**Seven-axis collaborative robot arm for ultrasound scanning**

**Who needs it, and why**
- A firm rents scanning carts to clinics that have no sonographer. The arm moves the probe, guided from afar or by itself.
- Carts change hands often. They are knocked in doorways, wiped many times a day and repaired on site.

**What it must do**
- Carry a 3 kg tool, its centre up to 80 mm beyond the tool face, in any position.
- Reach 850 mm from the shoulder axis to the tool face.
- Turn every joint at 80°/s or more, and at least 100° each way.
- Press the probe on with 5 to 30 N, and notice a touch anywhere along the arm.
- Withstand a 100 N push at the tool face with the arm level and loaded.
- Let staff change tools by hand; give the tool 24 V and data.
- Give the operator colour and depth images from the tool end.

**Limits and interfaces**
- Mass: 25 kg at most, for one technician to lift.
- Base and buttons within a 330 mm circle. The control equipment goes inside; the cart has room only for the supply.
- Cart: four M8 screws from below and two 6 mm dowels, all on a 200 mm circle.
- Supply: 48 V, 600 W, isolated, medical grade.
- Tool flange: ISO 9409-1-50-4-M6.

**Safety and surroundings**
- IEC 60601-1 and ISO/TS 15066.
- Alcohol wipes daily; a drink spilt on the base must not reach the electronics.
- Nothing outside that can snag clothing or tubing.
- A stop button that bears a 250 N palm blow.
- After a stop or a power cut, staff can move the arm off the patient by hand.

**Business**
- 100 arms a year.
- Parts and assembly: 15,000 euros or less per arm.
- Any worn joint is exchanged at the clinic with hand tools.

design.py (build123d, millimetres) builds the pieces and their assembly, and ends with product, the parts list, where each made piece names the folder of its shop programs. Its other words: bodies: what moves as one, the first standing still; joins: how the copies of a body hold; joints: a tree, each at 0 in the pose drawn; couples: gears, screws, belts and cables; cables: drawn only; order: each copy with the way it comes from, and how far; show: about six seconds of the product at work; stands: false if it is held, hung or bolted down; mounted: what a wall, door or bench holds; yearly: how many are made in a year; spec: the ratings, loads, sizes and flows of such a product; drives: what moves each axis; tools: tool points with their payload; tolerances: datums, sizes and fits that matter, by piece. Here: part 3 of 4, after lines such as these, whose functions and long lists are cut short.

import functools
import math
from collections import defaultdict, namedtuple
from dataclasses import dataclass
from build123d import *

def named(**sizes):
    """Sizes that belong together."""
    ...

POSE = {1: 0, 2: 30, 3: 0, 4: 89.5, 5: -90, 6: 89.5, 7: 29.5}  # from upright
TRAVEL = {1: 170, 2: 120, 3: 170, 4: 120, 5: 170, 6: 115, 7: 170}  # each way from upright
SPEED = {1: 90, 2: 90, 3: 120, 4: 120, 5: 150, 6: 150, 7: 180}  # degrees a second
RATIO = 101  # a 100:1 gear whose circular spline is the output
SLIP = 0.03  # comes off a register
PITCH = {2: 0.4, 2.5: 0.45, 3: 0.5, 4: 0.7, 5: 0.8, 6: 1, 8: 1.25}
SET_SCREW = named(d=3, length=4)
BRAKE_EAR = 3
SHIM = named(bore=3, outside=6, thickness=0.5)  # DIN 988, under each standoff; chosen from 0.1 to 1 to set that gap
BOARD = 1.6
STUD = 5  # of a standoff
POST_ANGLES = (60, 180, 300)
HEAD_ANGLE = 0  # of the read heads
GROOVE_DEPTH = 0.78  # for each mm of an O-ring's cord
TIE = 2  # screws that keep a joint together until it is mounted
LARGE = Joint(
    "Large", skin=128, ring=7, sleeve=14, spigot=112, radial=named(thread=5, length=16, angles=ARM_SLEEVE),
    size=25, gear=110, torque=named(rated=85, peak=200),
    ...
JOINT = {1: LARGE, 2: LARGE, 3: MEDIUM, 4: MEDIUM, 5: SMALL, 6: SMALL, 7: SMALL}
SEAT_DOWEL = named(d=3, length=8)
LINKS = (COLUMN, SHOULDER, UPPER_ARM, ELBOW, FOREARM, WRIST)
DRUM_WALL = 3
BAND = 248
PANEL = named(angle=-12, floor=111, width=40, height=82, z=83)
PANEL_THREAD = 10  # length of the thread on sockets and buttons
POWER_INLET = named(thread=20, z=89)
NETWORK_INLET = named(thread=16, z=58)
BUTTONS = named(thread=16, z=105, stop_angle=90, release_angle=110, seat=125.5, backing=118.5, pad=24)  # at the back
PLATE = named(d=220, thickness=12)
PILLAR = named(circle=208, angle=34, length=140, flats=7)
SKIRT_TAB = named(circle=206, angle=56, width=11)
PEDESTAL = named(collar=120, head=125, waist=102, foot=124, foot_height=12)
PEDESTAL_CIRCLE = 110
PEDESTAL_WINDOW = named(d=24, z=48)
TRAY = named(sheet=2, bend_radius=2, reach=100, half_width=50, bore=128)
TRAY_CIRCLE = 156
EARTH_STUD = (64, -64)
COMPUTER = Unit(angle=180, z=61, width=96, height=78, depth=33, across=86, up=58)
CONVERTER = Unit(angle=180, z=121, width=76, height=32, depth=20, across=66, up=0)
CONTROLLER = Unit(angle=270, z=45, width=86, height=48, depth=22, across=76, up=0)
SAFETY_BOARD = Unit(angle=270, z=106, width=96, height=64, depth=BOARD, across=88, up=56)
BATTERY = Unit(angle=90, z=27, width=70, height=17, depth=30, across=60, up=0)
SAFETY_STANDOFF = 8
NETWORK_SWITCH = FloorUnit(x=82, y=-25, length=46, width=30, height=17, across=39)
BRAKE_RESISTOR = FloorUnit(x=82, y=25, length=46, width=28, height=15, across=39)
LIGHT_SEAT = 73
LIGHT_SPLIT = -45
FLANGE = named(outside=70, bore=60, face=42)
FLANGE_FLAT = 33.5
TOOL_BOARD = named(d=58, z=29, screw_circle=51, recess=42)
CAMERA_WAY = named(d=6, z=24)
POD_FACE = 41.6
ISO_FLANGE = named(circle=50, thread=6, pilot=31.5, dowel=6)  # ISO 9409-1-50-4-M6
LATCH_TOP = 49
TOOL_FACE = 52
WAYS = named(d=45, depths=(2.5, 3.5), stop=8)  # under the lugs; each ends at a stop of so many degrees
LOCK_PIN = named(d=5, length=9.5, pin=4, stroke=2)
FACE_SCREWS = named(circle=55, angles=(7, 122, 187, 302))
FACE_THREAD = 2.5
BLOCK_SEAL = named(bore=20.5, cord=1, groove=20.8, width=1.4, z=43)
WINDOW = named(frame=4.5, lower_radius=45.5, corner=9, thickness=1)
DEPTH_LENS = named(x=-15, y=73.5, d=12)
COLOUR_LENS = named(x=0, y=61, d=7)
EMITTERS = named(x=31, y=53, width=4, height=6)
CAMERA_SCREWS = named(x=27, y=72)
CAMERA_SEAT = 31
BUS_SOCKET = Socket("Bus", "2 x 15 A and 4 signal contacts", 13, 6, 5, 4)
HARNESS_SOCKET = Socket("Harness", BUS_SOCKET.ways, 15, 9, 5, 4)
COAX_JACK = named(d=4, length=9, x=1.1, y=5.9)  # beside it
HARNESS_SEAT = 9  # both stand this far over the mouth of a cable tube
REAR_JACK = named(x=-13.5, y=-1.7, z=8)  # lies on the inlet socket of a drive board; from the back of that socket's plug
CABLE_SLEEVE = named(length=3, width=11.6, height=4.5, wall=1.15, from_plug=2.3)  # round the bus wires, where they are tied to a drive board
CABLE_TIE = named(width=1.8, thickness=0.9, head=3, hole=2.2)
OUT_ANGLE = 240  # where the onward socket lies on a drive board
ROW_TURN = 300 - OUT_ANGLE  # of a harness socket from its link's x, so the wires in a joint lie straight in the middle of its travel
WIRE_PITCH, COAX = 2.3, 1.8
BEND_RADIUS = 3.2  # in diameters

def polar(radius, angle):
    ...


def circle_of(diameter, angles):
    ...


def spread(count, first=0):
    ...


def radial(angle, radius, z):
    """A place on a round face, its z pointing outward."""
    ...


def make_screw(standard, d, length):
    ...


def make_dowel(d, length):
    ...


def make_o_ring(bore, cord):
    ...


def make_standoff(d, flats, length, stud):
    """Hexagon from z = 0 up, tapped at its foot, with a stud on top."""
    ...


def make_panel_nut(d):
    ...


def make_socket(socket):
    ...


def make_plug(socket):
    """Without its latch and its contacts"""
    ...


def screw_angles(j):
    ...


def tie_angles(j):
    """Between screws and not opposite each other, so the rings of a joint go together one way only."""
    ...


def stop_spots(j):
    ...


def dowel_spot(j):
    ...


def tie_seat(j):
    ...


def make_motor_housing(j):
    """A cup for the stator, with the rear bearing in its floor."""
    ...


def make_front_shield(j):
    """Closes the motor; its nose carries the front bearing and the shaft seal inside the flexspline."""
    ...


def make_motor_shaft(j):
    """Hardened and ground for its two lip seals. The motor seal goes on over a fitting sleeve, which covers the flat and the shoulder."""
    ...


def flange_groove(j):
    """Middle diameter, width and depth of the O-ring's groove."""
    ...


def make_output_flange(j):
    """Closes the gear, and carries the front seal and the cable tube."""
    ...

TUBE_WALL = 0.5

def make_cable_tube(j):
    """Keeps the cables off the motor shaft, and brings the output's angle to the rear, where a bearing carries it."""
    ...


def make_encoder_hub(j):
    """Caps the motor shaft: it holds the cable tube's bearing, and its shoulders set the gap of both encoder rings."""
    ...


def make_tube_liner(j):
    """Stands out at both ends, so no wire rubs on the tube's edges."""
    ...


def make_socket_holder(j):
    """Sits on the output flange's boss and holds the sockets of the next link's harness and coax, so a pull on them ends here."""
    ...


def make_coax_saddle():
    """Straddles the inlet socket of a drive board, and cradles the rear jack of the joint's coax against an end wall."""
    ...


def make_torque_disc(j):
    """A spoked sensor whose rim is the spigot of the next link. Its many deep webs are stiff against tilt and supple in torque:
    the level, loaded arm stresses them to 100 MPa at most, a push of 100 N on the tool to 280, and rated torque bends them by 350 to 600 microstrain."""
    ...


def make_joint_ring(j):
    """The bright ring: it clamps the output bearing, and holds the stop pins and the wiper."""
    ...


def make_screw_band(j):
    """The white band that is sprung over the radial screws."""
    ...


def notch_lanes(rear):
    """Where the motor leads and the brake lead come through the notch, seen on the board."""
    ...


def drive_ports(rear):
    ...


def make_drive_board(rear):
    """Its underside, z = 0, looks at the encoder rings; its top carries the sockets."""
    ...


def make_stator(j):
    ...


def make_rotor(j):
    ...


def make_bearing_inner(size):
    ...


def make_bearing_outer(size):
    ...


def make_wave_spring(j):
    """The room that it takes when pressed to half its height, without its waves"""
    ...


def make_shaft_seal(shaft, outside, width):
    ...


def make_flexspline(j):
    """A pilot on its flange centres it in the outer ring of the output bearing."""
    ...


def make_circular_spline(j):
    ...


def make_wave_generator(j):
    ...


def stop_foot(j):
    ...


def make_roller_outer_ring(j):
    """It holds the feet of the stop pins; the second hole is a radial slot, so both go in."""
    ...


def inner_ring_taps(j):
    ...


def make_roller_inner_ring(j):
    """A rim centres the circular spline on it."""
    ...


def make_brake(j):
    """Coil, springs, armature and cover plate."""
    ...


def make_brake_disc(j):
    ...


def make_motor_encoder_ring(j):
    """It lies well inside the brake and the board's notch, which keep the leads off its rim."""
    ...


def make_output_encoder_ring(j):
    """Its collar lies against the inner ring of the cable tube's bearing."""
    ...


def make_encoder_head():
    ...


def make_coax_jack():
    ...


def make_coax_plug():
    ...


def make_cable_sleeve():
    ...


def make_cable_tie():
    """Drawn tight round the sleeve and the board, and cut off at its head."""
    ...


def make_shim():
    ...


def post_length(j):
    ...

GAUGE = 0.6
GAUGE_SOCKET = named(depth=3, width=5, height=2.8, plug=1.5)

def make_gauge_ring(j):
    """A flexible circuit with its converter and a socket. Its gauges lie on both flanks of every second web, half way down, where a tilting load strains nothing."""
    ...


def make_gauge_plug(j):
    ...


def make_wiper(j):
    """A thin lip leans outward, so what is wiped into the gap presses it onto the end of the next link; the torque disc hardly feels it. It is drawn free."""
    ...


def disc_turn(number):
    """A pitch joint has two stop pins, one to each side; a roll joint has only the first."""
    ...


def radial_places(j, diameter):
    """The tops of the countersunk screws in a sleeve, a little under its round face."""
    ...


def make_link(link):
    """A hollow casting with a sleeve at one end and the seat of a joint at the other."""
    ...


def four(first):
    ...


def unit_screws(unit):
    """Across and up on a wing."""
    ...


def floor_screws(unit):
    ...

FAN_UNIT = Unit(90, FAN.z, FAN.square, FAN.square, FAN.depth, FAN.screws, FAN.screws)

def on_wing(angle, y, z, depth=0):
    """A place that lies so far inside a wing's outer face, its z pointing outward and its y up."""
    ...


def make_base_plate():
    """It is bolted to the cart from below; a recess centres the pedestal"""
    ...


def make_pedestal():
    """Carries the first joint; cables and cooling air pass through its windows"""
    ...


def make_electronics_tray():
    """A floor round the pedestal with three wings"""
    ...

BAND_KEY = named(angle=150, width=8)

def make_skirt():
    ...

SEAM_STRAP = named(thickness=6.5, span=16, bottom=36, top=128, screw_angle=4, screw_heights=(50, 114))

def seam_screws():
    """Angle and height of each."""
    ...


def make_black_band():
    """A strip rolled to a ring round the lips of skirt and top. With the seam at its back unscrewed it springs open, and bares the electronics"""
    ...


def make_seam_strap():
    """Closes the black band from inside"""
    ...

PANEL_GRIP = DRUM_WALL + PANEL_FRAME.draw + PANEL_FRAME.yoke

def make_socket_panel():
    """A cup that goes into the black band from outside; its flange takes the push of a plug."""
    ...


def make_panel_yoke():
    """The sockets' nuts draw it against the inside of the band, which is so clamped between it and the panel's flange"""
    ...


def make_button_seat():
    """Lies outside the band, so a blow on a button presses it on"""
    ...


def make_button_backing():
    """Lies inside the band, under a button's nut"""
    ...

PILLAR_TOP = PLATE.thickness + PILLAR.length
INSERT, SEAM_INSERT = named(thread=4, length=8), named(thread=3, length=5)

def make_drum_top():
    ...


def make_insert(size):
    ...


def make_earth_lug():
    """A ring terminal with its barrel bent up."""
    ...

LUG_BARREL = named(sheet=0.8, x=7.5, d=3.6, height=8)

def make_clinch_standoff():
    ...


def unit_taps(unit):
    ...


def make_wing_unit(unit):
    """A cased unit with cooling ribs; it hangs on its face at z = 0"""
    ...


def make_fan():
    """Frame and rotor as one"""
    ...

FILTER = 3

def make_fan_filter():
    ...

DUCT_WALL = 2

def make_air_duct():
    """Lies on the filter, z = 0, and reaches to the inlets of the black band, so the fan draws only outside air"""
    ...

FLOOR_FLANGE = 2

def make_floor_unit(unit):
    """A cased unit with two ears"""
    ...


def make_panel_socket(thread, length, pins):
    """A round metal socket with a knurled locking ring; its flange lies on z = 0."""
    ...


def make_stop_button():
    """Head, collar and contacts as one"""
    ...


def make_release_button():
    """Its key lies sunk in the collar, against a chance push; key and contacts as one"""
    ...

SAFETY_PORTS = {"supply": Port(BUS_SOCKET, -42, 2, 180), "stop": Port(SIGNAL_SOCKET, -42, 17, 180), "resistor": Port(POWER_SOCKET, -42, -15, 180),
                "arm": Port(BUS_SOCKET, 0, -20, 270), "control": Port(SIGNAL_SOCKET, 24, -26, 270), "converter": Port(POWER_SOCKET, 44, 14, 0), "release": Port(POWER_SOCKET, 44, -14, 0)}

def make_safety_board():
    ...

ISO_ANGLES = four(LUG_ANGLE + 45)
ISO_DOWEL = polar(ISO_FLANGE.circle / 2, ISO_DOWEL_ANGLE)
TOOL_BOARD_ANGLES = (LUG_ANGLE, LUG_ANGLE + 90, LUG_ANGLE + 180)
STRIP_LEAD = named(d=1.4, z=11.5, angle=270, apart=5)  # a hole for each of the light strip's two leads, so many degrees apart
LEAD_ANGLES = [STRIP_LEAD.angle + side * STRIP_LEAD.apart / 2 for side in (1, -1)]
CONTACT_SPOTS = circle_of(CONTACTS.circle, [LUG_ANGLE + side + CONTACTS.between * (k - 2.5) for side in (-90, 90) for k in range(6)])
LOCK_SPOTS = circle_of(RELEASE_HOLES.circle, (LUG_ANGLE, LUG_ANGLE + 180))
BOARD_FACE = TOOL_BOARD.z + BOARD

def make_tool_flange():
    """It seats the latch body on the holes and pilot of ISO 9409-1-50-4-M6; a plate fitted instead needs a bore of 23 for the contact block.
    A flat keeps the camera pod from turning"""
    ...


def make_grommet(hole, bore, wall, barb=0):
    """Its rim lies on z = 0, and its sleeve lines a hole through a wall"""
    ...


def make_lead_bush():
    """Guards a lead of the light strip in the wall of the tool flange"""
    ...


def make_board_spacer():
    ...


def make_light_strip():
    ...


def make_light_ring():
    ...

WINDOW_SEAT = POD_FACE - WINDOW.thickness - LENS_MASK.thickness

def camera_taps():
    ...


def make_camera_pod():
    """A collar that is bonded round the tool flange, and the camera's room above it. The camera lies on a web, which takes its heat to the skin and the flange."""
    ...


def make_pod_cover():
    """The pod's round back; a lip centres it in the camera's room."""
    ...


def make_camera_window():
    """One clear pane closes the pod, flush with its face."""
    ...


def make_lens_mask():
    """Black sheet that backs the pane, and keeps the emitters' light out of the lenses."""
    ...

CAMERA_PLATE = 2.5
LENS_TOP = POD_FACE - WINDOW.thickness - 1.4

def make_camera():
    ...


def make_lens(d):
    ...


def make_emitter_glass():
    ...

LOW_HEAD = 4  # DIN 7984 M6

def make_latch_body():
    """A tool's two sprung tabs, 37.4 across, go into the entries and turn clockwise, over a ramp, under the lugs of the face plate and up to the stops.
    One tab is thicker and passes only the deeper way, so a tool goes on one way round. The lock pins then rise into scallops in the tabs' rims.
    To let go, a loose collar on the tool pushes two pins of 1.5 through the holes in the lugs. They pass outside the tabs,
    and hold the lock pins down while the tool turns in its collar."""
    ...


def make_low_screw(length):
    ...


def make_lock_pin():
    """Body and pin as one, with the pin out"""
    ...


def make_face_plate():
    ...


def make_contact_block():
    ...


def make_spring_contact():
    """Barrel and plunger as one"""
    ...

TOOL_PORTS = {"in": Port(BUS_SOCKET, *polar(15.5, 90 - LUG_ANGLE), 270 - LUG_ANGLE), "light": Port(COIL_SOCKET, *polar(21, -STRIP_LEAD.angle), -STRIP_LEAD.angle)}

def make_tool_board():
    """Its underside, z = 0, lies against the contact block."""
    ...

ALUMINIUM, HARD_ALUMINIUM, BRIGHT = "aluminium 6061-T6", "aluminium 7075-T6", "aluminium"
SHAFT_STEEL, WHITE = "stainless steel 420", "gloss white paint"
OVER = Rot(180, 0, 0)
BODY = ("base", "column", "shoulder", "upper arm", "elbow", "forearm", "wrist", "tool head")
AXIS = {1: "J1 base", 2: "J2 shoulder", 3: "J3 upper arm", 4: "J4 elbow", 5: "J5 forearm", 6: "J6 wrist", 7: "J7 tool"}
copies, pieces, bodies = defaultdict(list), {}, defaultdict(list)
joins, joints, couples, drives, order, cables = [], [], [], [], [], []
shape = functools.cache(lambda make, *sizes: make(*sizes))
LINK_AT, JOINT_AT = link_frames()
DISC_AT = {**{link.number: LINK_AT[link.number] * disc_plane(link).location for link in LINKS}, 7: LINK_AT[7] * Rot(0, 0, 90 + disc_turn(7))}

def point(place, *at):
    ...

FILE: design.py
def heading(place, *way):
    return [round(v, 6) for v in (place * Pos(*(way or (0, 0, 1)))).position - place.position]


def made(name, material, finish, **more):
    return name, {"folder": name.lower().replace(" ", "_"), "material": material, "finish": finish, **more}


def bought(name, what, **more):
    return name, {"bought": what, **more}


def fit(piece, solid, body, *places):
    """Lists copies of a piece on a body, and gives their names."""
    name, entry = piece
    pieces[name], names = entry, []
    for place in places:
        copies[name].append(place * solid)
        names.append(f"{name}-{len(copies[name])}")
    bodies[body] += names
    return names


def screws(name, standard, d, length, body, *places, **more):
    return fit(bought(name, f"{standard} M{d}x{length}", **more), make_screw(standard, d, length), body, *places)


def at_spots(place, spots, z, turn=Pos()):
    return [place * Pos(x, y, z) * turn for x, y in spots]


def thread(male, d, start, end, pitch=None):
    return {"male": male, "d": d, "pitch": pitch or PITCH[d], "from": list(start), "to": list(end)}


def tapped(*groups):
    return [thread(False, holes.d, (x, y, holes.top), (x, y, holes.bottom)) for holes in groups for x, y in holes.spots]


def put(names, way=None, travel=0):
    return {"put": names, "from": way, "travel": travel} if way else {"put": names}


def group(name, *steps):
    order.append({"group": name, "steps": list(steps)})
    return [f"@{name}"]


def join(first, second, how):
    joins.extend([a, b, how] for a in first for b in second)


def standoffs(name, d, flats, length, stud, body, *places):
    threads = [thread(True, d, (0, 0, length), (0, 0, length + stud)), thread(False, d, (0, 0, 0), (0, 0, 2.5 * d))]
    piece = bought(name, f"hexagon standoff M{d} x {length:g}, male and female", material=ALUMINIUM if length > 50 else "brass C360", finish="nickel", threads=threads)
    return fit(piece, shape(make_standoff, d, flats, length, stud), body, *places)


def port_at(board, port):
    return board * Pos(port.x, port.y, BOARD) * Rot(0, 0, port.angle)


def connectors(board, place, ports, body):
    """Solders the sockets to a board; gives the steps that put them there, and push each plug home."""
    sockets, plugging = [], []
    for port in ports.values():
        socket, what = port.socket, f"keyed wire-to-board connector with latch, {port.socket.ways}"
        sockets += fit(bought(f"{socket.name} socket", what, material="PBT-GF30", finish="black plastic"), shape(make_socket, socket), body, port_at(place, port))
        plug = fit(bought(f"{socket.name} plug", what, material="PBT-GF30", finish="white plastic"), shape(make_plug, socket), body, port_at(place, port))
        plugging.append(put(plug, heading(port_at(place, port), 1, 0, 0), socket.depth))
    join(sockets, board, "solder")
    return [put(sockets, heading(place), 8), *plugging]


def drive_board_at(n):
    return JOINT_AT[n] * Pos(0, 0, JOINT[n].board) * OVER


def lane_frames(n):
    """The lanes in a cable tube at its rear and at its front: x runs along the row of bus wires, and the coax and the torque leads lie toward +y."""
    rear, axis = JOINT_AT[n] * Rot(0, 0, OUT_ANGLE + 90), Vector(heading(JOINT_AT[n]))
    row = Vector(heading(LINK_AT[n], 1, 0, 0))
    row = row * math.copysign(1, axis.cross(row).dot(Vector(heading(DISC_AT[n], 1, 0, 0)))) if n < 7 else heading(port_at(TOOL_BOARD_AT, TOOL_PORTS["in"]), 0, 1, 0)
    return rear, Plane(rear.position, x_dir=row, z_dir=axis).location * Rot(0, 0, ROW_TURN * (n < 7))


def coax_coupler(body, place):
    """The jack is on a joint's length of the coax, and the plug on a link's."""
    what, brass = "snap-on miniature coax connector, 50 ohm", {"material": "brass C360", "finish": "gold"}
    return fit(bought("Coax jack", what, **brass), shape(make_coax_jack), body, place), fit(bought("Coax plug", what, **brass), shape(make_coax_plug), body, place)


def harness_sockets(n, flange):
    """Where the arm is unplugged when a link comes off; gives the step that fits them on the bench, and the step that plugs the link's leads in."""
    j, at, body, socket = JOINT[n], lane_frames(n)[1], BODY[n], HARNESS_SOCKET
    seat, plastic = j.boss_top + HARNESS_SEAT, {"material": "PBT-GF30"}
    mouth = at * Plane((0, socket.height / 2, seat + socket.depth + socket.plug), x_dir=(0, 0, 1), z_dir=(0, -1, 0)).location
    what = f"keyed wire-to-wire connector with latch, {socket.ways}"
    holder = fit(made(f"{j.name} socket holder", "PA12", "white plastic"), shape(make_socket_holder, j), body, at)
    fixed = fit(bought("Harness socket", what, finish="black plastic", **plastic), shape(make_socket, socket), body, mouth)
    plug = fit(bought("Harness plug", what, finish="white plastic", **plastic), shape(make_plug, socket), body, mouth)
    jack, coax_plug = coax_coupler(body, at * Pos(COAX_JACK.x, COAX_JACK.y, seat))
    join(flange + fixed + jack, holder, "glue")
    return put(group(f"J{n} sockets", put(holder), put(jack, heading(at), 12), put(fixed, heading(at), 12)), heading(at), 8), put(plug + coax_plug, heading(at), 8)


def rear_fittings(n, board):
    """Ties the bus wires down to a drive board, and seats the coax's rear jack; gives their steps. The last is done in front of the link's open seat, with the bus plug beside it."""
    body, ports, up = BODY[n - 1], drive_ports(JOINT[n].rear), heading(drive_board_at(n))
    inlet, tied = port_at(drive_board_at(n), ports["in"]), port_at(drive_board_at(n), ports["out"]) * Pos(CABLE_SLEEVE.from_plug, 0, 0)
    sleeve = fit(bought("Cable sleeve", "slit silicone sleeve, cut to length", material="silicone", finish="black rubber"), shape(make_cable_sleeve), body, tied)
    tie = fit(bought("Cable tie", f"cable tie {CABLE_TIE.width} x 70, heat stabilised", flexible=True, material="PA6", finish="white plastic"), shape(make_cable_tie), body, tied)
    saddle, socket = fit(made("Coax saddle", "PA12", "white plastic"), shape(make_coax_saddle), body, inlet), f"Bus socket-{len(copies['Bus socket']) - (ports['out'].socket is BUS_SOCKET)}"
    jack, plug = coax_coupler(body, inlet * Pos(*REAR_JACK) * Rot(0, 90, 0))
    join(tie, sleeve + board, "tie")
    join(jack + [socket], saddle, "glue")
    return [{"put": sleeve, "in_place": "opened"}, {"put": tie, "in_place": "tied"}, put(saddle, up, 6), put(jack, up, 6), put(plug, heading(inlet, 1, 0, 0), 6)]

def build_joint(n):
    """A joint is built and run in on the bench, and then screwed into its link."""
    j, at, out, rear = JOINT[n], JOINT_AT[n], DISC_AT[n], JOINT[n].rear
    fixed, moving, spinning, size = BODY[n - 1], BODY[n], f"J{n} rotor", j.name
    front, back = heading(at), heading(at, 0, 0, -1)
    own = lambda name, make, material, finish, body, place, **more: fit(made(f"{size} {name}", material, finish, **more), shape(make, j), body, place)
    part = lambda name, make, what, body, place, **more: fit(bought(f"{size} {name}", what, **more), shape(make, j), body, place)
    steel = {"material": "bearing steel 100Cr6", "finish": "steel"}

    motor = f"frameless servo motor {j.stator} x {j.motor.stack}, 48 V, {MOTOR_TORQUE[size]} N m, with a thermistor in its winding"
    housing = own("motor housing", make_motor_housing, ALUMINIUM, BRIGHT, fixed, at)
    stator = part("stator", make_stator, motor, fixed, at, grams=j.grams.stator, material="electrical steel M270-35A", finish="copper")
    shaft = own("motor shaft", make_motor_shaft, SHAFT_STEEL, "stainless steel", spinning, at)
    rotor = part("rotor", make_rotor, motor, spinning, at, grams=j.grams.rotor, material="mild steel S235", finish="blackened steel")
    seats = [at * Pos(0, 0, j.front_bearing), at * Pos(0, 0, j.floor_top - j.bearing.width)]
    inner = fit(bought(f"{size} bearing inner ring", f"BEARING {j.bearing.name}" if j is not LARGE else "ball bearing 6806-2RS, 30 x 42 x 7", **steel), shape(make_bearing_inner, j.bearing), spinning, *seats)
    outer = fit(bought(f"{size} bearing outer ring", pieces[f"{size} bearing inner ring"]["bought"], **steel), shape(make_bearing_outer, j.bearing), fixed, *seats)
    spring = part("wave spring", make_wave_spring, f"wave spring for a {j.bearing.outside} bearing, 2 high when free", fixed, at, flexible=True, material="spring steel", finish="blackened steel")
    shield = own("front shield", make_front_shield, ALUMINIUM, BRIGHT, fixed, at)
    rubber = {"material": "rubber NBR", "finish": "black rubber"}
    rear_seal = fit(bought(f"{size} motor seal", f"shaft seal G {j.journal} x {j.seals.rear} x {j.seals.width}", **rubber), shape(make_shaft_seal, j.seal_track, j.seals.rear, j.seals.width), fixed, at * Pos(0, 0, j.nose_top - j.seals.width))
    o_ring = fit(bought(f"{size} gear O ring", "ORING {}x{}".format(*j.o_ring)), shape(make_o_ring, *j.o_ring), fixed, at * Pos(0, 0, j.hat_bottom + GROOVE_DEPTH / 2 * j.o_ring.cord))

    gear = f"strain wave gear size {j.size}, 100:1, hat type"
    rollers = f"crossed roller bearing {j.race.bore} x {j.gear} x {j.race.width + 1:g}, sealed"
    flexspline = part("flexspline", make_flexspline, gear, fixed, at, grams=j.grams.flexspline, **steel)
    spline = part("circular spline", make_circular_spline, gear, moving, out, grams=j.grams.spline, **steel)
    hub_thread = [thread(False, SET_SCREW.d, (j.hub / 2, 0, j.set_screw), (j.end / 2, 0, j.set_screw))]
    generator = part("wave generator", make_wave_generator, gear, spinning, at, grams=j.grams.generator, threads=hub_thread, **steel)
    set_screw = screws("Hub set screw, thread lock", "ISO4026", *SET_SCREW, spinning, at * radial(0, j.flat + SET_SCREW.length, j.set_screw))
    outer_race = part("crossed roller outer ring", make_roller_outer_ring, rollers, fixed, at, grams=j.grams.outer_ring, **steel)
    inner_race = part("crossed roller inner ring", make_roller_inner_ring, rollers, moving, out, grams=j.grams.inner_ring, threads=tapped(*inner_ring_taps(j)), **steel)
    ties = screws(f"Tie screw M2x{j.ties.fixed_length}, thread lock", "ISO4762", TIE, j.ties.fixed_length, fixed, *at_spots(at, circle_of(j.fixed_circle, tie_angles(j)), tie_seat(j)))
    flange = own("output flange", make_output_flange, ALUMINIUM, BRIGHT, moving, out)
    front_seal = fit(bought(f"{size} output seal", f"shaft seal G {j.end} x {j.seals.front} x {j.seals.width}", **rubber), shape(make_shaft_seal, j.end - SLIP, j.seals.front, j.seals.width), moving, out * Pos(0, 0, j.front_seal + j.seals.width) * OVER)
    tube = own("cable tube", make_cable_tube, "stainless steel 304", "stainless steel", moving, out)
    liner = part("tube liner", make_tube_liner, f"nylon sleeve {j.tube - 2 * TUBE_WALL:g} x 0.3, cut to length", moving, out, material="PA6", finish="white plastic")
    flange_ring = fit(bought(f"{size} flange O ring", "ORING {}x{}".format(*j.flange_ring)), shape(make_o_ring, *j.flange_ring), moving, out * Pos(0, 0, j.spline_top + flange_groove(j)[2] / 2))
    flange_ties = screws(f"Flange tie screw M2x{j.ties.output_length}, thread lock", "ISO10642", TIE, j.ties.output_length, moving, *at_spots(out, circle_of(j.output_circle, tie_angles(j)), j.flange_top))

    holding = f"spring-applied brake {j.brake.torque} N m, 24 V, size {j.size}"
    brake = part("brake", make_brake, holding, fixed, at, grams=j.grams.brake, material="mild steel S235", finish="blackened steel")
    brake_disc = part("brake disc", make_brake_disc, holding, spinning, at, grams=j.grams.brake // 16, material="mild steel S235", finish="brown plastic")
    post_spots = circle_of(rear.post_circle, POST_ANGLES)
    posts = standoffs(f"{size} board standoff, thread lock", rear.post, rear.post_flats, post_length(j), BRAKE_EAR + STUD, fixed, *at_spots(at, post_spots, j.board))
    shim = bought("Board shim", "shim washer DIN 988, {} x {} x {}, thickness chosen at assembly".format(*SHIM), material="stainless steel 304", finish="stainless steel")
    shims = fit(shim, shape(make_shim), fixed, *at_spots(at, post_spots, j.board + post_length(j)))
    magnet = {"material": ALUMINIUM, "finish": "dark grey plastic"}
    hub = own("encoder hub", make_encoder_hub, HARD_ALUMINIUM, BRIGHT, spinning, at)
    thin = "ball bearing {}-2RS, {} x {} x {}".format(*j.tube_bearing)
    tube_inner = fit(bought(f"{size} tube bearing inner ring", thin, **steel), shape(make_bearing_inner, j.tube_bearing), moving, out * Pos(0, 0, j.hub_bottom))
    tube_outer = fit(bought(f"{size} tube bearing outer ring", thin, **steel), shape(make_bearing_outer, j.tube_bearing), spinning, at * Pos(0, 0, j.hub_bottom))
    motor_ring = part("motor encoder ring", make_motor_encoder_ring, f"magnetic encoder ring, 17 bit, bore {j.barrel:g}", spinning, at, **magnet)
    output_ring = part("output encoder ring", make_output_encoder_ring, f"magnetic absolute encoder ring, 20 bit, bore {j.tube}", moving, out, **magnet)
    board = fit(made(f"{rear.name} drive board", "FR4", "green plastic"), shape(make_drive_board, rear), fixed, drive_board_at(n))
    heads = fit(bought("Encoder read head", "magnetic encoder read head, SPI, 3.3 V", grams=0.2, finish="black plastic"), shape(make_encoder_head), fixed,
                *at_spots(at, [polar(rear.motor_track, HEAD_ANGLE), polar(rear.output_track, HEAD_ANGLE)], j.board))
    board_screws = screws(f"Board screw M{rear.post}, thread lock", "ISO4762", rear.post, 6, fixed, *at_spots(at, post_spots, j.board - BOARD, OVER))

    dowel = fit(bought("Seat dowel", "ISO2338 {}x{}".format(*SEAT_DOWEL)), shape(make_dowel, *SEAT_DOWEL), fixed, at * Pos(*dowel_spot(j), j.seat - SEAT_DOWEL.length + 2.5))
    ring = own("joint ring", make_joint_ring, HARD_ALUMINIUM, "polished aluminium", fixed, at)
    pin = bought(f"{size} stop pin", f"hardened dowel pin ISO 8734, {j.stop.d} x {j.stop.length}", **steel)
    pins = fit(pin, shape(make_dowel, *j.stop[:2]), fixed, *at_spots(at, stop_spots(j)[:2 - n % 2], stop_foot(j)))
    wiper = part("wiper", make_wiper, f"face wiper seal {j.wiper:g} x 1.5", fixed, at, material="rubber NBR", finish="grey rubber")
    fixing = screws(f"{size} fixing screw", "ISO4762", j.thread, j.screws.fixed_length, fixed, *at_spots(at, circle_of(j.fixed_circle, screw_angles(j)), -j.thread))
    disc = own("torque disc", make_torque_disc, HARD_ALUMINIUM, BRIGHT, moving, out)
    bridge = f"strain gauge bridge with converter and keyed plug, 3.3 V, for {j.torque.peak} N m"
    gauges = part("strain gauge ring", make_gauge_ring, bridge, moving, out, grams=1, finish="orange plastic")
    gauge_plug = part("gauge plug", make_gauge_plug, bridge, moving, out, grams=0.1, finish="white plastic")
    output = screws(f"{size} output screw", "ISO4762", j.thread, j.screws.output_length, moving, *at_spots(out, circle_of(j.output_circle, screw_angles(j)), j.disc_top))

    for first, second in ((stator, housing), (rotor, shaft), (outer[:1], shield), (tube, flange), (liner, tube), (hub, shaft), (motor_ring, hub), (tube_inner, tube), (output_ring, tube), (gauges, disc), (wiper, ring)):
        join(first, second, "glue")
    for first, second in ((inner, shaft), (generator, shaft), (tube_outer, hub), (rear_seal, shield), (front_seal, flange), (pins, ring), (dowel, [HOLDER[n]])):
        join(first, second, "press")
    join(heads, board, "solder")

    spindle = group(f"J{n} spindle", put(shaft), put(rotor, back, 60), put([inner[0], outer[0]], front, 45), put([inner[1], outer[1]], back, 35))
    nose = group(f"J{n} shield", put(shield), put(rear_seal, front, 8))
    harness = harness_sockets(n, flange) if n < 7 else ()
    lid = group(f"J{n} flange", put(flange), put(front_seal, back, 18), put(flange_ring, back, 6), put(tube, back, 25), put(liner, front, 115), *harness[:1])
    cap = group(f"J{n} encoder hub", put(hub), put(tube_inner + tube_outer, back, 8), put(motor_ring, back, 8))
    card = group(f"J{n} board", put(board), put(heads, front, 5), *connectors(board, drive_board_at(n), drive_ports(rear), fixed))
    module = group(f"J{n} module", put(housing), put(stator, front, 35), put(spring, front, 45), put(spindle, front, 70), put(nose, front, 55), put(o_ring, front, 55), put(flexspline, front, 55),
                   put([outer_race[0], inner_race[0]], front, 50), put(ties, front, 30), put(spline, front, 25), put(generator, front, 25), put(set_screw, heading(at, 1, 0, 0), 50),
                   put([brake[0], brake_disc[0]], back, 25), put(shims, back, 15), put(posts, back, 35), put(cap, back, 30), put(lid, front, 115), put(flange_ties, front, 35), put(output_ring, back, 10),
                   put(card, back, 10), put(board_screws, back, 10), *rear_fittings(n, board))
    trim = group(f"J{n} ring", put(ring), put(pins, front, j.stop.length), put(wiper, front, 6))
    sensor = group(f"J{n} sensor", put(disc), put(gauges + gauge_plug, front, 8))
    order.extend([put(dowel, front, 45), put(module, front, 110), put(trim, front, 55), put(fixing, front, 65), put(sensor, front, 50), put(output, front, 40), *harness[1:]])

    axis = front if n % 2 else back
    joints.append({"name": AXIS[n], "type": "hinge", "on": fixed, "moves": moving, "at": point(at, 0, 0, j.race_top - j.race.width / 2), "axis": axis, "range": [-TRAVEL[n] - POSE[n], TRAVEL[n] - POSE[n]]})
    joints.append({"name": f"J{n} motor", "type": "hinge", "on": fixed, "moves": spinning, "at": point(at, 0, 0, j.core_top), "axis": axis})
    couples.append({"follows": f"J{n} motor", "drive": AXIS[n], "ratio": RATIO, "between": generator + spline, "unit": True})
    drives.append({"joint": AXIS[n], "by": stator + rotor, "rated": j.torque.rated, "peak": j.torque.peak, "speed": SPEED[n], "brake": True})


MOTOR_TORQUE = {"Large": 1.3, "Medium": 0.7, "Small": 0.2}
HOLDER = {1: "Pedestal-1", **{link.number + 1: f"{link.name}-1" for link in LINKS}}


def screw_sleeve(n, diameter):
    j = JOINT[n]
    places = [DISC_AT[n] * place for place in radial_places(j, diameter)]
    for name, place in zip(screws(f"{j.name} sleeve screw, thread lock", "ISO10642", *j.radial[:2], BODY[n], *places), places):
        order.append(put([name], heading(place), j.radial.length + 1))


def build_link(link):
    n, j = link.number, JOINT[link.number]
    casting = fit(made(link.name, "aluminium A356", WHITE), make_link(link), BODY[n], LINK_AT[n])  # heat treated to T6 by the foundry
    order.append(put(casting, heading(DISC_AT[n]), 140))
    screw_sleeve(n, j.neck)
    band = fit(made(f"{j.name} screw band", "PA12", WHITE, flexible=True), shape(make_screw_band, j), BODY[n], DISC_AT[n] * Rot(0, 0, 180 - disc_turn(n)))
    join(band, casting, "glue")  # transfer tape, peeled off to reach the screws
    order.append({"put": band, "in_place": "opened"})


def build_drum():
    here, up, down, floor = Pos(), [0, 0, 1], [0, 0, -1], PLATE.thickness + TRAY.sheet
    plate = fit(made("Base plate", ALUMINIUM, BRIGHT), make_base_plate(), "base", here)
    pedestal = fit(made("Pedestal", ALUMINIUM, BRIGHT), make_pedestal(), "base", here)
    feet = screws("Pedestal screw", "ISO4762", 6, 12, "base", *at_spots(here, circle_of(PEDESTAL_CIRCLE, spread(8, 22.5)), 6.5, OVER))
    tray = fit(made("Electronics tray", "aluminium 5052-H32", BRIGHT), make_electronics_tray(), "base", here)
    steps = [put(tray)]
    places = [on_wing(SAFETY_BOARD.angle, y, z) * OVER for y, z in unit_screws(SAFETY_BOARD)]
    inward = heading(places[0])
    posts = fit(bought("Clinch standoff", f"STANDOFF M3x{SAFETY_STANDOFF}"), make_clinch_standoff(), "base", *places)
    board = fit(made("Safety board", "FR4", "green plastic"), make_safety_board(), "base", SAFETY_BOARD_AT)
    join(posts, tray, "press")  # clinched
    steps += [put(posts, [-v for v in inward], 12), put(group("safety board", put(board), *connectors(board, SAFETY_BOARD_AT, SAFETY_PORTS, "base")), inward, 40),
              put(screws("Board screw M3, thread lock", "ISO4762", 3, 6, "base", *[place * Pos(0, 0, SAFETY_STANDOFF + BOARD) for place in places]), inward, 12)]
    for unit, name, what, grams, finish in ((COMPUTER, "Computer", "embedded computer with graphics processor and camera input, 12 V 25 W", 260, "black plastic"),
                                            (CONVERTER, "Converter", "isolated medical DC converter, 48 V to 24 V 4 A and 12 V 4 A", 110, "dark grey paint"),
                                            (CONTROLLER, "Motion controller", "motion controller with CAN FD and Ethernet, 24 V 4 W", 90, "grey plastic"),
                                            (BATTERY, "Release battery", "lithium backup battery with protection and charger, 48 V in, 24 V 0.45 Ah 4 A out", 85, "blue plastic"),
                                            (FAN_UNIT, "Fan", "fan 50 x 15, 12 V 1 W, with threaded inserts", 25, "black plastic")):
        piece, fan = bought(name, what, grams=grams, finish=finish, threads=tapped(unit_taps(unit))), unit is FAN_UNIT
        face = on_wing(unit.angle, 0, unit.z)
        steps.append(put(fit(piece, make_fan() if fan else make_wing_unit(unit), "base", face * Pos(0, 0, -TRAY.sheet)), heading(face, 0, 0, -1), 40))
        if fan:
            steps.append(put(fit(bought("Fan filter", "fan filter 50 with mat", grams=4, finish="black plastic"), make_fan_filter(), "base", face), heading(face), 6))
            steps.append(put(fit(made("Air duct", "PA12", "black plastic"), make_air_duct(), "base", face * Pos(0, 0, FILTER)), heading(face), 6))
        length = 12 if fan else 6
        steps.append(put(screws(f"Unit screw M3x{length}", "ISO7380", 3, length, "base", *[on_wing(unit.angle, y, z, -(FILTER + DUCT_WALL) * fan) for y, z in unit_screws(unit)]), heading(face), 30))
    rack = group("rack", *steps)
    skirt = fit(made("Skirt", "PA12", WHITE), make_skirt(), "base", here)
    order.extend([put(plate), put(pedestal, up, 10), put(feet, down, 25)])
    for place in (radial(angle, PEDESTAL.waist / 2, PEDESTAL_WINDOW.z) for angle in (90, 270)):
        piece = bought("Window grommet", f"cable grommet for a hole of {PEDESTAL_WINDOW.d}", material="rubber EPDM", finish="black rubber")
        grommet = fit(piece, shape(make_grommet, PEDESTAL_WINDOW.d, 20, 6.3, 0.8), "base", place)
        join(grommet, pedestal, "snap")
        order.append(put(grommet, heading(place), 12))
    lug = fit(bought("Earth terminal", "crimped ring terminal M4, bent", material="copper", finish="tin"), make_earth_lug(), "base", EARTH_AT)
    order.extend([put(lug, up, 10), put(screws("Earth screw", "ISO7380", 4, 10, "base", EARTH_AT * Pos(0, 0, LUG_BARREL.sheet)), up, 20), put(skirt, up, 175),
                  put(screws("Skirt screw, thread lock", "ISO7380", 4, 10, "base", *at_spots(here, circle_of(SKIRT_TAB.circle, four(SKIRT_TAB.angle)), PLATE.thickness + DRUM_WALL)), up, 35), put(rack, up, 165),
                  put(screws("Tray screw", "ISO7380", 4, 10, "base", *at_spots(here, circle_of(TRAY_CIRCLE, four(45)), floor)), up, 170)])
    for unit, name, what, grams, finish in ((NETWORK_SWITCH, "Network switch", "Ethernet switch, 3 ports, 12 V 1 W", 25, "black plastic"), (BRAKE_RESISTOR, "Brake resistor", "brake resistor in an aluminium case, 22 ohm 25 W, with a thermal fuse of 130 C", 30, "gold")):
        order.append(put(fit(bought(name, what, grams=grams, finish=finish), make_floor_unit(unit), "base", Pos(unit.x, unit.y, floor)), up, 160))
        order.append(put(screws("Unit screw M3x12", "ISO7380", 3, 12, "base", *at_spots(here, floor_screws(unit), floor + FLOOR_FLANGE)), up, 170))

    band = fit(made("Black band", "PC", "gloss black plastic"), make_black_band(), "base", here)
    steps = [put(band), put(fit(made("Socket panel", "PA12", "gloss black paint"), make_socket_panel(), "base", here), heading(POWER_INLET_AT), 20),
             put(fit(made("Panel yoke", "PA12", "black plastic"), make_panel_yoke(), "base", here), heading(POWER_INLET_AT, 0, 0, -1), 20)]
    for angle in (BUTTONS.stop_angle, BUTTONS.release_angle):
        place = Location((0, 0, BUTTONS.z), angle)
        steps += [put(fit(made("Button seat", "PA12", "gloss black paint"), shape(make_button_seat), "base", place), heading(place, 1, 0, 0), 10),
                  put(fit(made("Button backing", "PA12", "black plastic"), shape(make_button_backing), "base", place), heading(place, -1, 0, 0), 10)]
    button_grip = BUTTONS.seat - BUTTONS.backing
    for name, what, d, grip, solid, place, grams, finish in (
            ("Power inlet", "round panel socket M20, 48 V 20 A, with earth and pendant stop contacts", POWER_INLET.thread, PANEL_GRIP, make_panel_socket(POWER_INLET.thread, 17, 7), POWER_INLET_AT, 45, "chrome"),
            ("Network inlet", "round panel socket M16, Ethernet", NETWORK_INLET.thread, PANEL_GRIP, make_panel_socket(NETWORK_INLET.thread, 11, 8), NETWORK_INLET_AT, 22, "blackened steel"),
            ("Stop button", "emergency stop button M16, two opening contacts, 24 V 2 A", BUTTONS.thread, button_grip, make_stop_button(), STOP_BUTTON_AT, 25, "red plastic"),
            ("Release button", "push button M16, hold to run, two closing contacts, 24 V 5 A", BUTTONS.thread, button_grip, make_release_button(), RELEASE_BUTTON_AT, 15, "yellow plastic")):
        fitting = fit(bought(name, what, grams=grams, finish=finish, threads=[thread(True, d, (0, 0, 0), (0, 0, -PANEL_THREAD), 1)]), solid, "base", place)
        nut = fit(bought(f"Panel nut M{d}", f"panel nut M{d} x 1", material="brass C360", finish="nickel", threads=[thread(False, d, (0, 0, 0), (0, 0, -3), 1)]), shape(make_panel_nut, d), "base", place * Pos(0, 0, -grip))
        steps += [put(fitting, heading(place), 45), put(nut, heading(place, 0, 0, -1), 30)]
    strap, inside = fit(made("Seam strap", "PA12", "black plastic"), make_seam_strap(), "base", here), BAND / 2 - DRUM_WALL - SEAM_STRAP.thickness
    setting, closing = [put(strap)], []
    for angle, z in seam_screws():
        place = radial(angle, BAND / 2, z)
        insert = fit(bought("Seam insert", "INSERT M{}x{}".format(*SEAM_INSERT)), shape(make_insert, SEAM_INSERT), "base", radial(angle, inside, z) * OVER)
        join(insert, strap, "press")  # melted in
        setting.append(put(insert, heading(place, 0, 0, -1), 8))
        closing.append(put(screws("Seam screw", "ISO7380", 3, 8, "base", place), heading(place), 12))
    order.append(put(group("band", *steps, put(group("strap", *setting), [*polar(-1, BAND_KEY.angle), 0], 15), *closing), up, 150))

    spots = circle_of(PILLAR.circle, four(PILLAR.angle))
    top = fit(made("Drum top", "PA12", WHITE), make_drum_top(), "base", here)
    inserts = fit(bought("Top insert", "INSERT M{}x{}".format(*INSERT)), make_insert(INSERT), "base", *at_spots(here, spots, PILLAR_TOP, OVER))
    pillars = standoffs("Drum pillar", 4, PILLAR.flats, PILLAR.length, 7, "base", *at_spots(here, spots, PLATE.thickness))
    join(inserts, top, "press")  # melted in
    order.append(put(group("top", put(top), put(inserts, down, 32), put(pillars, down, 30)), up, 165))
    order.append(put(screws("Pillar screw", "ISO4762", 4, 16, "base", *at_spots(here, spots, 4.5, OVER)), down, 25))


POWER_INLET_AT, NETWORK_INLET_AT = radial(PANEL.angle, PANEL.floor, POWER_INLET.z), radial(PANEL.angle, PANEL.floor, NETWORK_INLET.z)
EARTH_AT = Pos(*EARTH_STUD, PLATE.thickness) * Rot(0, 0, 45)
STOP_BUTTON_AT, RELEASE_BUTTON_AT = (radial(angle, BUTTONS.seat, BUTTONS.z) for angle in (BUTTONS.stop_angle, BUTTONS.release_angle))
SAFETY_BOARD_AT = on_wing(SAFETY_BOARD.angle, 0, SAFETY_BOARD.z, SAFETY_STANDOFF) * Rot(0, 180, 0)
TOOL_BOARD_AT = LINK_AT[7] * Pos(0, 0, BOARD_FACE) * OVER


def build_head():
    at, body = LINK_AT[7], BODY[7]
    front, back = heading(at), heading(at, 0, 0, -1)
    flange = fit(made("Tool flange", ALUMINIUM, BRIGHT), make_tool_flange(), body, at)
    board = fit(made("Tool board", "FR4", "green plastic"), make_tool_board(), body, TOOL_BOARD_AT)
    block = fit(made("Contact block", "acetal (POM)", "black plastic"), make_contact_block(), body, at)
    contacts = fit(bought("Spring contact", "knurled spring contact pin for a hole of 1.5, 23 long, gold plated, 2 A", material="brass C360", finish="gold"), make_spring_contact(), body, *at_spots(at, CONTACT_SPOTS, 0))
    board_spots = circle_of(TOOL_BOARD.screw_circle, TOOL_BOARD_ANGLES)
    spacers = fit(bought("Board spacer", "ISO7089 M2.5"), make_board_spacer(), body, *at_spots(at, board_spots, BOARD_FACE))
    board_screws = screws("Board screw M2.5, thread lock", "ISO4762", 2.5, 6, body, *at_spots(at, board_spots, TOOL_BOARD.z, OVER))
    dowel = fit(bought("Flange dowel", "ISO2338 6x12"), make_dowel(6, 12), body, at * Pos(*ISO_DOWEL, FLANGE.face - 7))
    join(contacts, block, "press")
    join(contacts, board, "solder")
    seal = fit(bought("Contact block O ring", "ORING {}x{}".format(*BLOCK_SEAL)), make_o_ring(*BLOCK_SEAL[:2]), body, at * Pos(0, 0, BLOCK_SEAL.z))
    inside = FLANGE.bore / 2 - 0.3
    grommet = fit(bought("Grommet", "cable grommet for a hole of 6", material="silicone", finish="black rubber"), make_grommet(CAMERA_WAY.d, 3, FLANGE_FLAT - inside), body, at * radial(90, inside, CAMERA_WAY.z) * OVER)
    bushes_at = [at * radial(angle, LIGHT_SEAT / 2, STRIP_LEAD.z) for angle in LEAD_ANGLES]
    bushes = fit(bought("Lead bush", f"insulating cable bush for a hole of {STRIP_LEAD.d}", material="silicone", finish="black rubber"), make_lead_bush(), body, *bushes_at)
    join(dowel + grommet + bushes, flange, "press")
    plug = group("contacts", put(block), put(seal, front, 12), put(contacts, front, 26), put(board, back, 5), *connectors(board, TOOL_BOARD_AT, TOOL_PORTS, body))
    pod = fit(made("Camera pod", ALUMINIUM, "silver anodised aluminium"), make_camera_pod(), body, at)
    cover = fit(made("Pod cover", "PA12", "silver paint"), make_pod_cover(), body, at)
    join(cover, pod, "glue")
    head = group("tool flange", put(flange), put(dowel, front, 10), put(spacers, back, 35), put(plug, back, 55), put(board_screws, back, 40), put(grommet, heading(at, 0, -1, 0), 5),
                 *[put([bush], heading(place), 8) for bush, place in zip(bushes, bushes_at)], put(group("pod", put(pod), put(cover, back, 15)), front, 45))
    order.append(put(head, front, 25))  # its bus plug goes in, and the coax through the grommet, just before
    screw_sleeve(7, LIGHT_SEAT)

    strip = fit(bought("Light strip", "flexible LED strip 10 wide, blue and white, 24 V 2 W", flexible=True, grams=3, finish="#cfe2ff plastic"), make_light_strip(), body, at * Rot(0, 0, LIGHT_SPLIT))
    diffuser = fit(made("Light ring", "PA12", "#cfe2ff plastic", flexible=True), make_light_ring(), body, at * Rot(0, 0, LIGHT_SPLIT))
    join(strip, flange, "glue")
    join(diffuser, strip, "glue")  # both on transfer tape, peeled off to reach the screws
    order.extend([{"put": strip, "in_place": "wound"}, {"put": diffuser, "in_place": "opened"}])

    module = "depth camera module with colour imager and two infrared emitters, 12 V 3 W over coax"
    camera = fit(bought("Depth camera", module, grams=28, finish="#202020 plastic"), make_camera(), body, at)
    glass = [*fit(bought("Depth lens", module, grams=0.1, finish="#55585c plastic"), make_lens(DEPTH_LENS.d - 5), body, at * Pos(*DEPTH_LENS[:2], LENS_TOP)),
             *fit(bought("Colour lens", module, grams=0.1, finish="#2c4a66 plastic"), make_lens(COLOUR_LENS.d - 2), body, at * Pos(*COLOUR_LENS[:2], LENS_TOP)),
             *fit(bought("Emitter glass", module, grams=0.1, finish="#8a5a30 plastic"), make_emitter_glass(), body, *at_spots(at, [(side * EMITTERS.x, EMITTERS.y) for side in (-1, 1)], LENS_TOP))]
    camera_screws = screws("Camera screw", "ISO4762", 2, 6, body, *at_spots(at, camera_taps().spots, CAMERA_SEAT + CAMERA_PLATE))
    mask = fit(made("Lens mask", "PC", "gloss black plastic"), make_lens_mask(), body, at * Pos(0, 0, WINDOW_SEAT))
    window = fit(made("Camera window", "PC", "clear"), make_camera_window(), body, at * Pos(0, 0, POD_FACE - WINDOW.thickness))
    join(flange + window, pod, "glue")  # silicone fills the seam all round the pane, and is cut to reach the camera
    join(mask, pod + window, "glue")  # transfer tape
    order.extend([put(camera + glass, front, 25), put(camera_screws, front, 22), put(mask, front, 6), put(window, front, 6)])

    latch = fit(made("Latch body", HARD_ALUMINIUM, "silver anodised aluminium"), make_latch_body(), body, at)
    lock = bought("Lock pin", f"indexing plunger {LOCK_PIN.d} x {LOCK_PIN.length}, smooth body, hardened and guided pin {LOCK_PIN.pin}, 2 to 6 N", material="stainless steel 420", finish="stainless steel")
    locks = fit(lock, make_lock_pin(), body, *[at * Pos(*spot, LATCH_TOP - depth) for spot, depth in zip(LOCK_SPOTS, WAYS.depths)])
    bolts = fit(bought("Flange screw, thread lock", "low head cap screw DIN 7984 M6 x 10", material="bolt steel 23MnB4", finish="stainless steel", threads=[thread(True, 6, (0, 0, 0), (0, 0, -10))]), make_low_screw(10), body,
                *at_spots(at, circle_of(ISO_FLANGE.circle, ISO_ANGLES), LATCH_TOP - LOW_HEAD - 0.2))
    plate = fit(made("Face plate", HARD_ALUMINIUM, "silver anodised aluminium"), make_face_plate(), body, at)
    join(locks, latch, "glue")  # retaining compound
    face_screws = screws("Face screw, thread lock", "ISO10642", FACE_THREAD, 8, body, *at_spots(at, circle_of(*FACE_SCREWS), TOOL_FACE), finish="stainless steel")
    order.extend([put(group("latch", put(latch), put(locks, front, 16)), front, 20), put(bolts, front, 20), put(plate, front, 6), put(face_screws, front, 10)])


# ---- Cables ----
BUS_WIRES = ((2, "red plastic"), (1.8, "blue plastic"), (1.8, "yellow plastic"), (2, "black plastic"))  # 48 V, CAN pair, stop pair, return
PHASE_WIRE = {"Arm": 1.8, "Wrist": 1.3}
TORQUE_LEAD, COIL_LEAD, THERMISTOR_LEAD, UNIT_LEAD, STOP_LEAD, POWER_LEAD, CONTROL_LEAD, PATCH_LEAD = 1, 0.8, 0.8, 1.3, 1.8, 2, 2.4, 3
BOW = 28  # degrees at which the bus wires rise from their tie: the bow holds 3 of slack, and a joint's full travel takes 0.6
SIDE_LANE = named(x=1.1, y=2.6)  # of the coax and the torque leads beside the row of bus wires
# y and z of the harness's corners in each link; its fold pays out when the link or the next joint is drawn off
HARNESS_WAY = {1: ((0, -105), (13, -105), (13, -143), (26, -143), (26, -105), (48, -82)),
               2: ((74, 0), (74, -38), (87, -38), (87, 70), (70, 108)),
               3: ((0, -160), (13, -160), (13, -196), (26, -196), (30, -105)),
               4: ((69, 0), (69, -34), (82, -34), (82, 55), (60, 88)),
               5: ((0, -112), (13, -112), (13, -146), (26, -146), (26, -60)),
               6: ((82.5, 0), (82.5, -24), (95.5, -24), (95.5, 45), (60, 70))}
# y and z of the bus's corners on its way to the first joint; the fold lets that be plugged in above the pedestal
PEDESTAL_FOLD = ((-64, 77), (-64, PEDESTAL_WINDOW.z), (-34, PEDESTAL_WINDOW.z), (-34, 12), (-10, 12), (-10, 62), (-40, 62))
COAX_FOLD = ((0, 34, 12), (14, 4, 12), (14, 4, 54), (10, -38, 54))  # likewise
TOOL_LOOP = named(z=21.6, radius=10, half_length=7)  # pays out when the tool flange is drawn off


def on(body, place, *spots):
    return [(body, (place * Pos(*spot)).position) for spot in spots]


def in_drum(*spots):
    return on("base", Pos(), *spots)


def leaving(body, board, port, reach, across=0):
    """From a plug straight out to the first corner."""
    return on(body, port_at(board, port), *[(x, across, port.socket.height / 2) for x in (0, reach)])


def cable(d, finish, *stations):
    """Straight legs from station to station, with a round bend at each."""
    (body, start), (_, second) = stations[:2]
    through = [(body, start, second - start)]
    for (_, before), (body, corner), (_, after) in zip(stations, stations[1:], stations[2:]):
        inward, onward = (corner - before).normalized(), (after - corner).normalized()
        angle = inward.get_angle(onward)
        if angle < 1:
            through.append((body, corner, onward))
            continue
        pivot = Axis((0, 0, 0), inward.cross(onward))
        spoke = inward.cross(pivot.direction) * BEND_RADIUS * d
        centre, steps = corner - inward * BEND_RADIUS * d * math.tan(math.radians(angle / 2)) - spoke, math.ceil(angle / 31)
        through += [(body, centre + spoke.rotate(pivot, angle * k / steps), inward.rotate(pivot, angle * k / steps)) for k in range(steps + 1)]
    through.append((*stations[-1], stations[-1][1] - stations[-2][1]))
    cables.append({"d": d, "finish": finish, "through": [[body, [round(v, 2) for v in at], [round(v, 4) for v in way.normalized()]] for body, at, way in through]})


def pair(d, offset, *stations, finishes=("red plastic", "black plastic")):
    """Two leads side by side, each this far off the way; both end on the same faces."""
    for side, finish in zip((1, -1), finishes):
        shift = Vector(offset) * side
        shifted = [(body, at + shift) for body, at in stations]
        for end, inner in ((0, 1), (-1, -2)):
            leg = (stations[inner][1] - stations[end][1]).normalized()
            shifted[end] = (stations[end][0], shifted[end][1] - leg * leg.dot(shift))
        cable(d, finish, *shifted)


def bus_row():
    return [(d, finish, WIRE_PITCH * (k - 1.5)) for k, (d, finish) in enumerate(BUS_WIRES)]


def through_tube(n, x, y):
    """From the rear of a cable tube to its mouth; the lanes wind round each other as the joint turns."""
    j, (rear, front) = JOINT[n], lane_frames(n)
    twist = (rear.inverse() * front).orientation.Z
    return [*on(BODY[n - 1], rear, (x, y, j.track + 3)), *on(BODY[n - 1], rear * Rot(0, 0, twist / 2), (x, y, j.race_bottom - 10)), *on(BODY[n], front, (x, y, j.boss_top - 5))]


def through_link(n, across, x, y):
    """From the plug at x, y through the fold, toward the next drive board; a lead beside the row is laid over or under it.
    The row comes square to the link where nothing moves: a roll link twists it before the fold, and a pitch link bends it behind the fold."""
    front, (first, second, *rest), side = lane_frames(n)[1], HARNESS_WAY[n], -1 if n % 2 else 1
    plug = JOINT[n].boss_top + HARNESS_SEAT + HARNESS_SOCKET.depth + HARNESS_SOCKET.plug
    aside = -side * WIRE_PITCH * bool(y)
    corner, rest = (front.inverse() * LINK_AT[n] * Pos(0, *first)).position.Z + aside, [(second[0] + aside * (side > 0), second[1] + aside * (side < 0)), *rest]
    body, laid = BODY[n], lambda turn, spots, spacing=1: on(BODY[n], LINK_AT[n] * Rot(0, turn, 0), *[(side * across * spacing, *spot) for spot in spots])
    if n % 2:
        twisted = [on(body, front * Rot(0, 0, -ROW_TURN * k / 2), (x, y, plug + 3 + (corner - plug - 13) * k / 2))[0] for k in range(3)]
        return [*on(body, front, (x, y, plug)), *twisted, *on(body, front * Rot(0, 0, -ROW_TURN), (x, y, corner)), *laid(0, rest)]
    mitre = laid(ROW_TURN / 2, [(rest[1][0], 0)], 1 / math.cos(math.radians(ROW_TURN / 2)))
    return [*on(body, front, (x, y, plug), (x, y, corner)), *laid(ROW_TURN, rest[:2]), *mitre, *laid(0, rest[2:])]

def bow(n, across):
    """From the onward plug of a drive board, through the tied sleeve, and in a bow over the mouth of the cable tube."""
    rear, level, slope = JOINT[n].rear, CABLE_SLEEVE.height / 2, math.radians(BOW)
    foot = CABLE_SLEEVE.from_plug + CABLE_SLEEVE.length / 2 + BEND_RADIUS * BUS_WIRES[0][0] * math.tan(slope / 2)
    top = level + (rear.out_radius - foot) * math.tan(slope)
    return on(BODY[n - 1], port_at(drive_board_at(n), drive_ports(rear)["out"]), (0, across, level), (foot, across, level), (rear.out_radius, across, top))


def under_tool_board(*spots):
    """x points to the tool board's bus plug, and y along its row of wires."""
    return on(BODY[7], lane_frames(7)[1] * Rot(0, 0, -90), *spots)


def tool_loop(across):
    z, radius, half = TOOL_LOOP
    reach, plug = (radius - across) / math.cos(math.radians(22.5)), TOOL_BOARD.z - BUS_SOCKET.height / 2
    ends = [(side * (half + x), radius + side * y, z) for side in (1, -1) for x, y in circle_of(2 * reach, (-67.5, -22.5, 22.5, 67.5))]
    return under_tool_board((0, across, z), *ends, (2 - half, across, z), (half - 2, across, plug))


def wire_joint(n):
    j, board, fixed, (rear, front) = JOINT[n], drive_board_at(n), BODY[n - 1], lane_frames(n)
    ports, (motor, brake), phase = drive_ports(j.rear), notch_lanes(j.rear), PHASE_WIRE[j.rear.name]
    level = lambda name: BOARD + ports[name].socket.height / 2
    for k, finish in zip((-1, 0, 1), ("brown plastic", "orange plastic", "grey plastic")):
        lane = motor + Vector(phase * (0.6 if k == 0 else -0.3), 0.52 * phase * k).rotate(Axis.Z, ports["motor"].angle)
        cable(phase, finish, *on(fixed, board, (lane.X, lane.Y, j.board - j.core_bottom + j.motor.winding), (lane.X, lane.Y, level("motor"))), leaving(fixed, board, ports["motor"], 0, 1.1 * phase * k)[0])
    lane = motor + Vector(polar(-phase, ports["motor"].angle))  # the thermistor's pair runs under the phases
    cable(THERMISTOR_LEAD, "white plastic", *on(fixed, board, (lane.X, lane.Y, j.board - j.core_bottom + j.motor.winding), (lane.X, lane.Y, BOARD + 0.8)), *on(fixed, port_at(board, ports["motor"]), (0, -2 * WIRE_PITCH, 0.8)))
    coil, depth = brake.normalized() * j.rear.brake / 2, j.board - j.brake_bottom - 3
    pair(COIL_LEAD, heading(port_at(board, ports["brake"]), 0, 0.55, 0), *on(fixed, board, (coil.X, coil.Y, depth), (brake.X, brake.Y, depth), (brake.X, brake.Y, level("brake"))), leaving(fixed, board, ports["brake"], 0)[0])
    for side, finish in ((-1, "violet plastic"), (1, "pink plastic")):  # supply pair, data pair
        x, y, over = -SIDE_LANE.x + 0.55 * side, SIDE_LANE.y, j.boss_top + (4 if n < 7 else 2.5) + 0.55 * side
        plug = on(BODY[n], DISC_AT[n], *[(j.disc_rim / 2, side, z) for z in (j.disc_top + GAUGE + GAUGE_SOCKET.height + GAUGE_SOCKET.plug, over)])
        mouth = on(BODY[n], front, *[(x, reach, over) for reach in (j.boss / 2, y)])
        cable(TORQUE_LEAD, finish, *plug, *mouth, *through_tube(n, x, y)[::-1], *on(fixed, rear, (x, y, j.board - level("torque"))), leaving(fixed, board, ports["torque"], 0, x)[0])
    for d, finish, across in bus_row():
        tube = [*bow(n, across), *through_tube(n, across, 0)]
        if n < 7:
            cable(d, finish, *tube, *on(BODY[n], front, (across, 0, j.boss_top + HARNESS_SEAT)))
            cable(d, finish, *through_link(n, across, across, 0), *leaving(BODY[n], drive_board_at(n + 1), drive_ports(JOINT[n + 1].rear)["in"], 15, across)[::-1])
        else:
            cable(d, finish, *tube[:-1], *on(BODY[n], front, (across, 0, j.disc_top)), *tool_loop(across), leaving(BODY[n], TOOL_BOARD_AT, TOOL_PORTS["in"], 0, across)[0])


def wire_camera():
    """The coax is parted like the bus: a length with plugs runs through the pedestal and through each link, and a length with jacks through each joint."""
    window, face, beside = PEDESTAL_WINDOW.z, COMPUTER.depth + TRAY.sheet - TRAY.reach, 2.5 * WIRE_PITCH
    for n, j in JOINT.items():
        rear, front = lane_frames(n)
        inlet, (x, y, z) = port_at(drive_board_at(n), drive_ports(j.rear)["in"]), REAR_JACK
        plug = x + COAX_JACK.length + HARNESS_SOCKET.plug
        if n == 1:
            start = in_drum((face, 40, window), (-42, 40, window), (-12, 66, window), (0, 64, window), (0, 34, window), *COAX_FOLD)
        else:
            start = [*through_link(n - 1, beside, *COAX_JACK[2:]), *on(BODY[n - 1], inlet, (13, beside, z / 2))]
        cable(COAX, "tan plastic", *start, *on(BODY[n - 1], inlet, (plug + (7 if n == 1 else 2.5), y, z), (plug, y, z)))
        if n < 7:
            end = on(BODY[n], front, (*SIDE_LANE, j.boss_top + 1.5), *[(*COAX_JACK[2:], j.boss_top + HARNESS_SEAT - under) for under in (1.8, 0)])
        else:
            height, low = CAMERA_WAY.z, TOOL_LOOP.z - 1.3
            end = [*on(BODY[n], front, (*SIDE_LANE, low)), *under_tool_board((-SIDE_LANE.y, 10, low), (3, 15.2, height)), *on(BODY[n], LINK_AT[n], (0, 22, height), (0, CAMERA_SCREWS.y - 8, height))]
        cable(COAX, "tan plastic", *on(BODY[n - 1], inlet, REAR_JACK), *on(BODY[n - 1], rear, (*SIDE_LANE, j.board - BOARD - z)), *through_tube(n, *SIDE_LANE), *end)
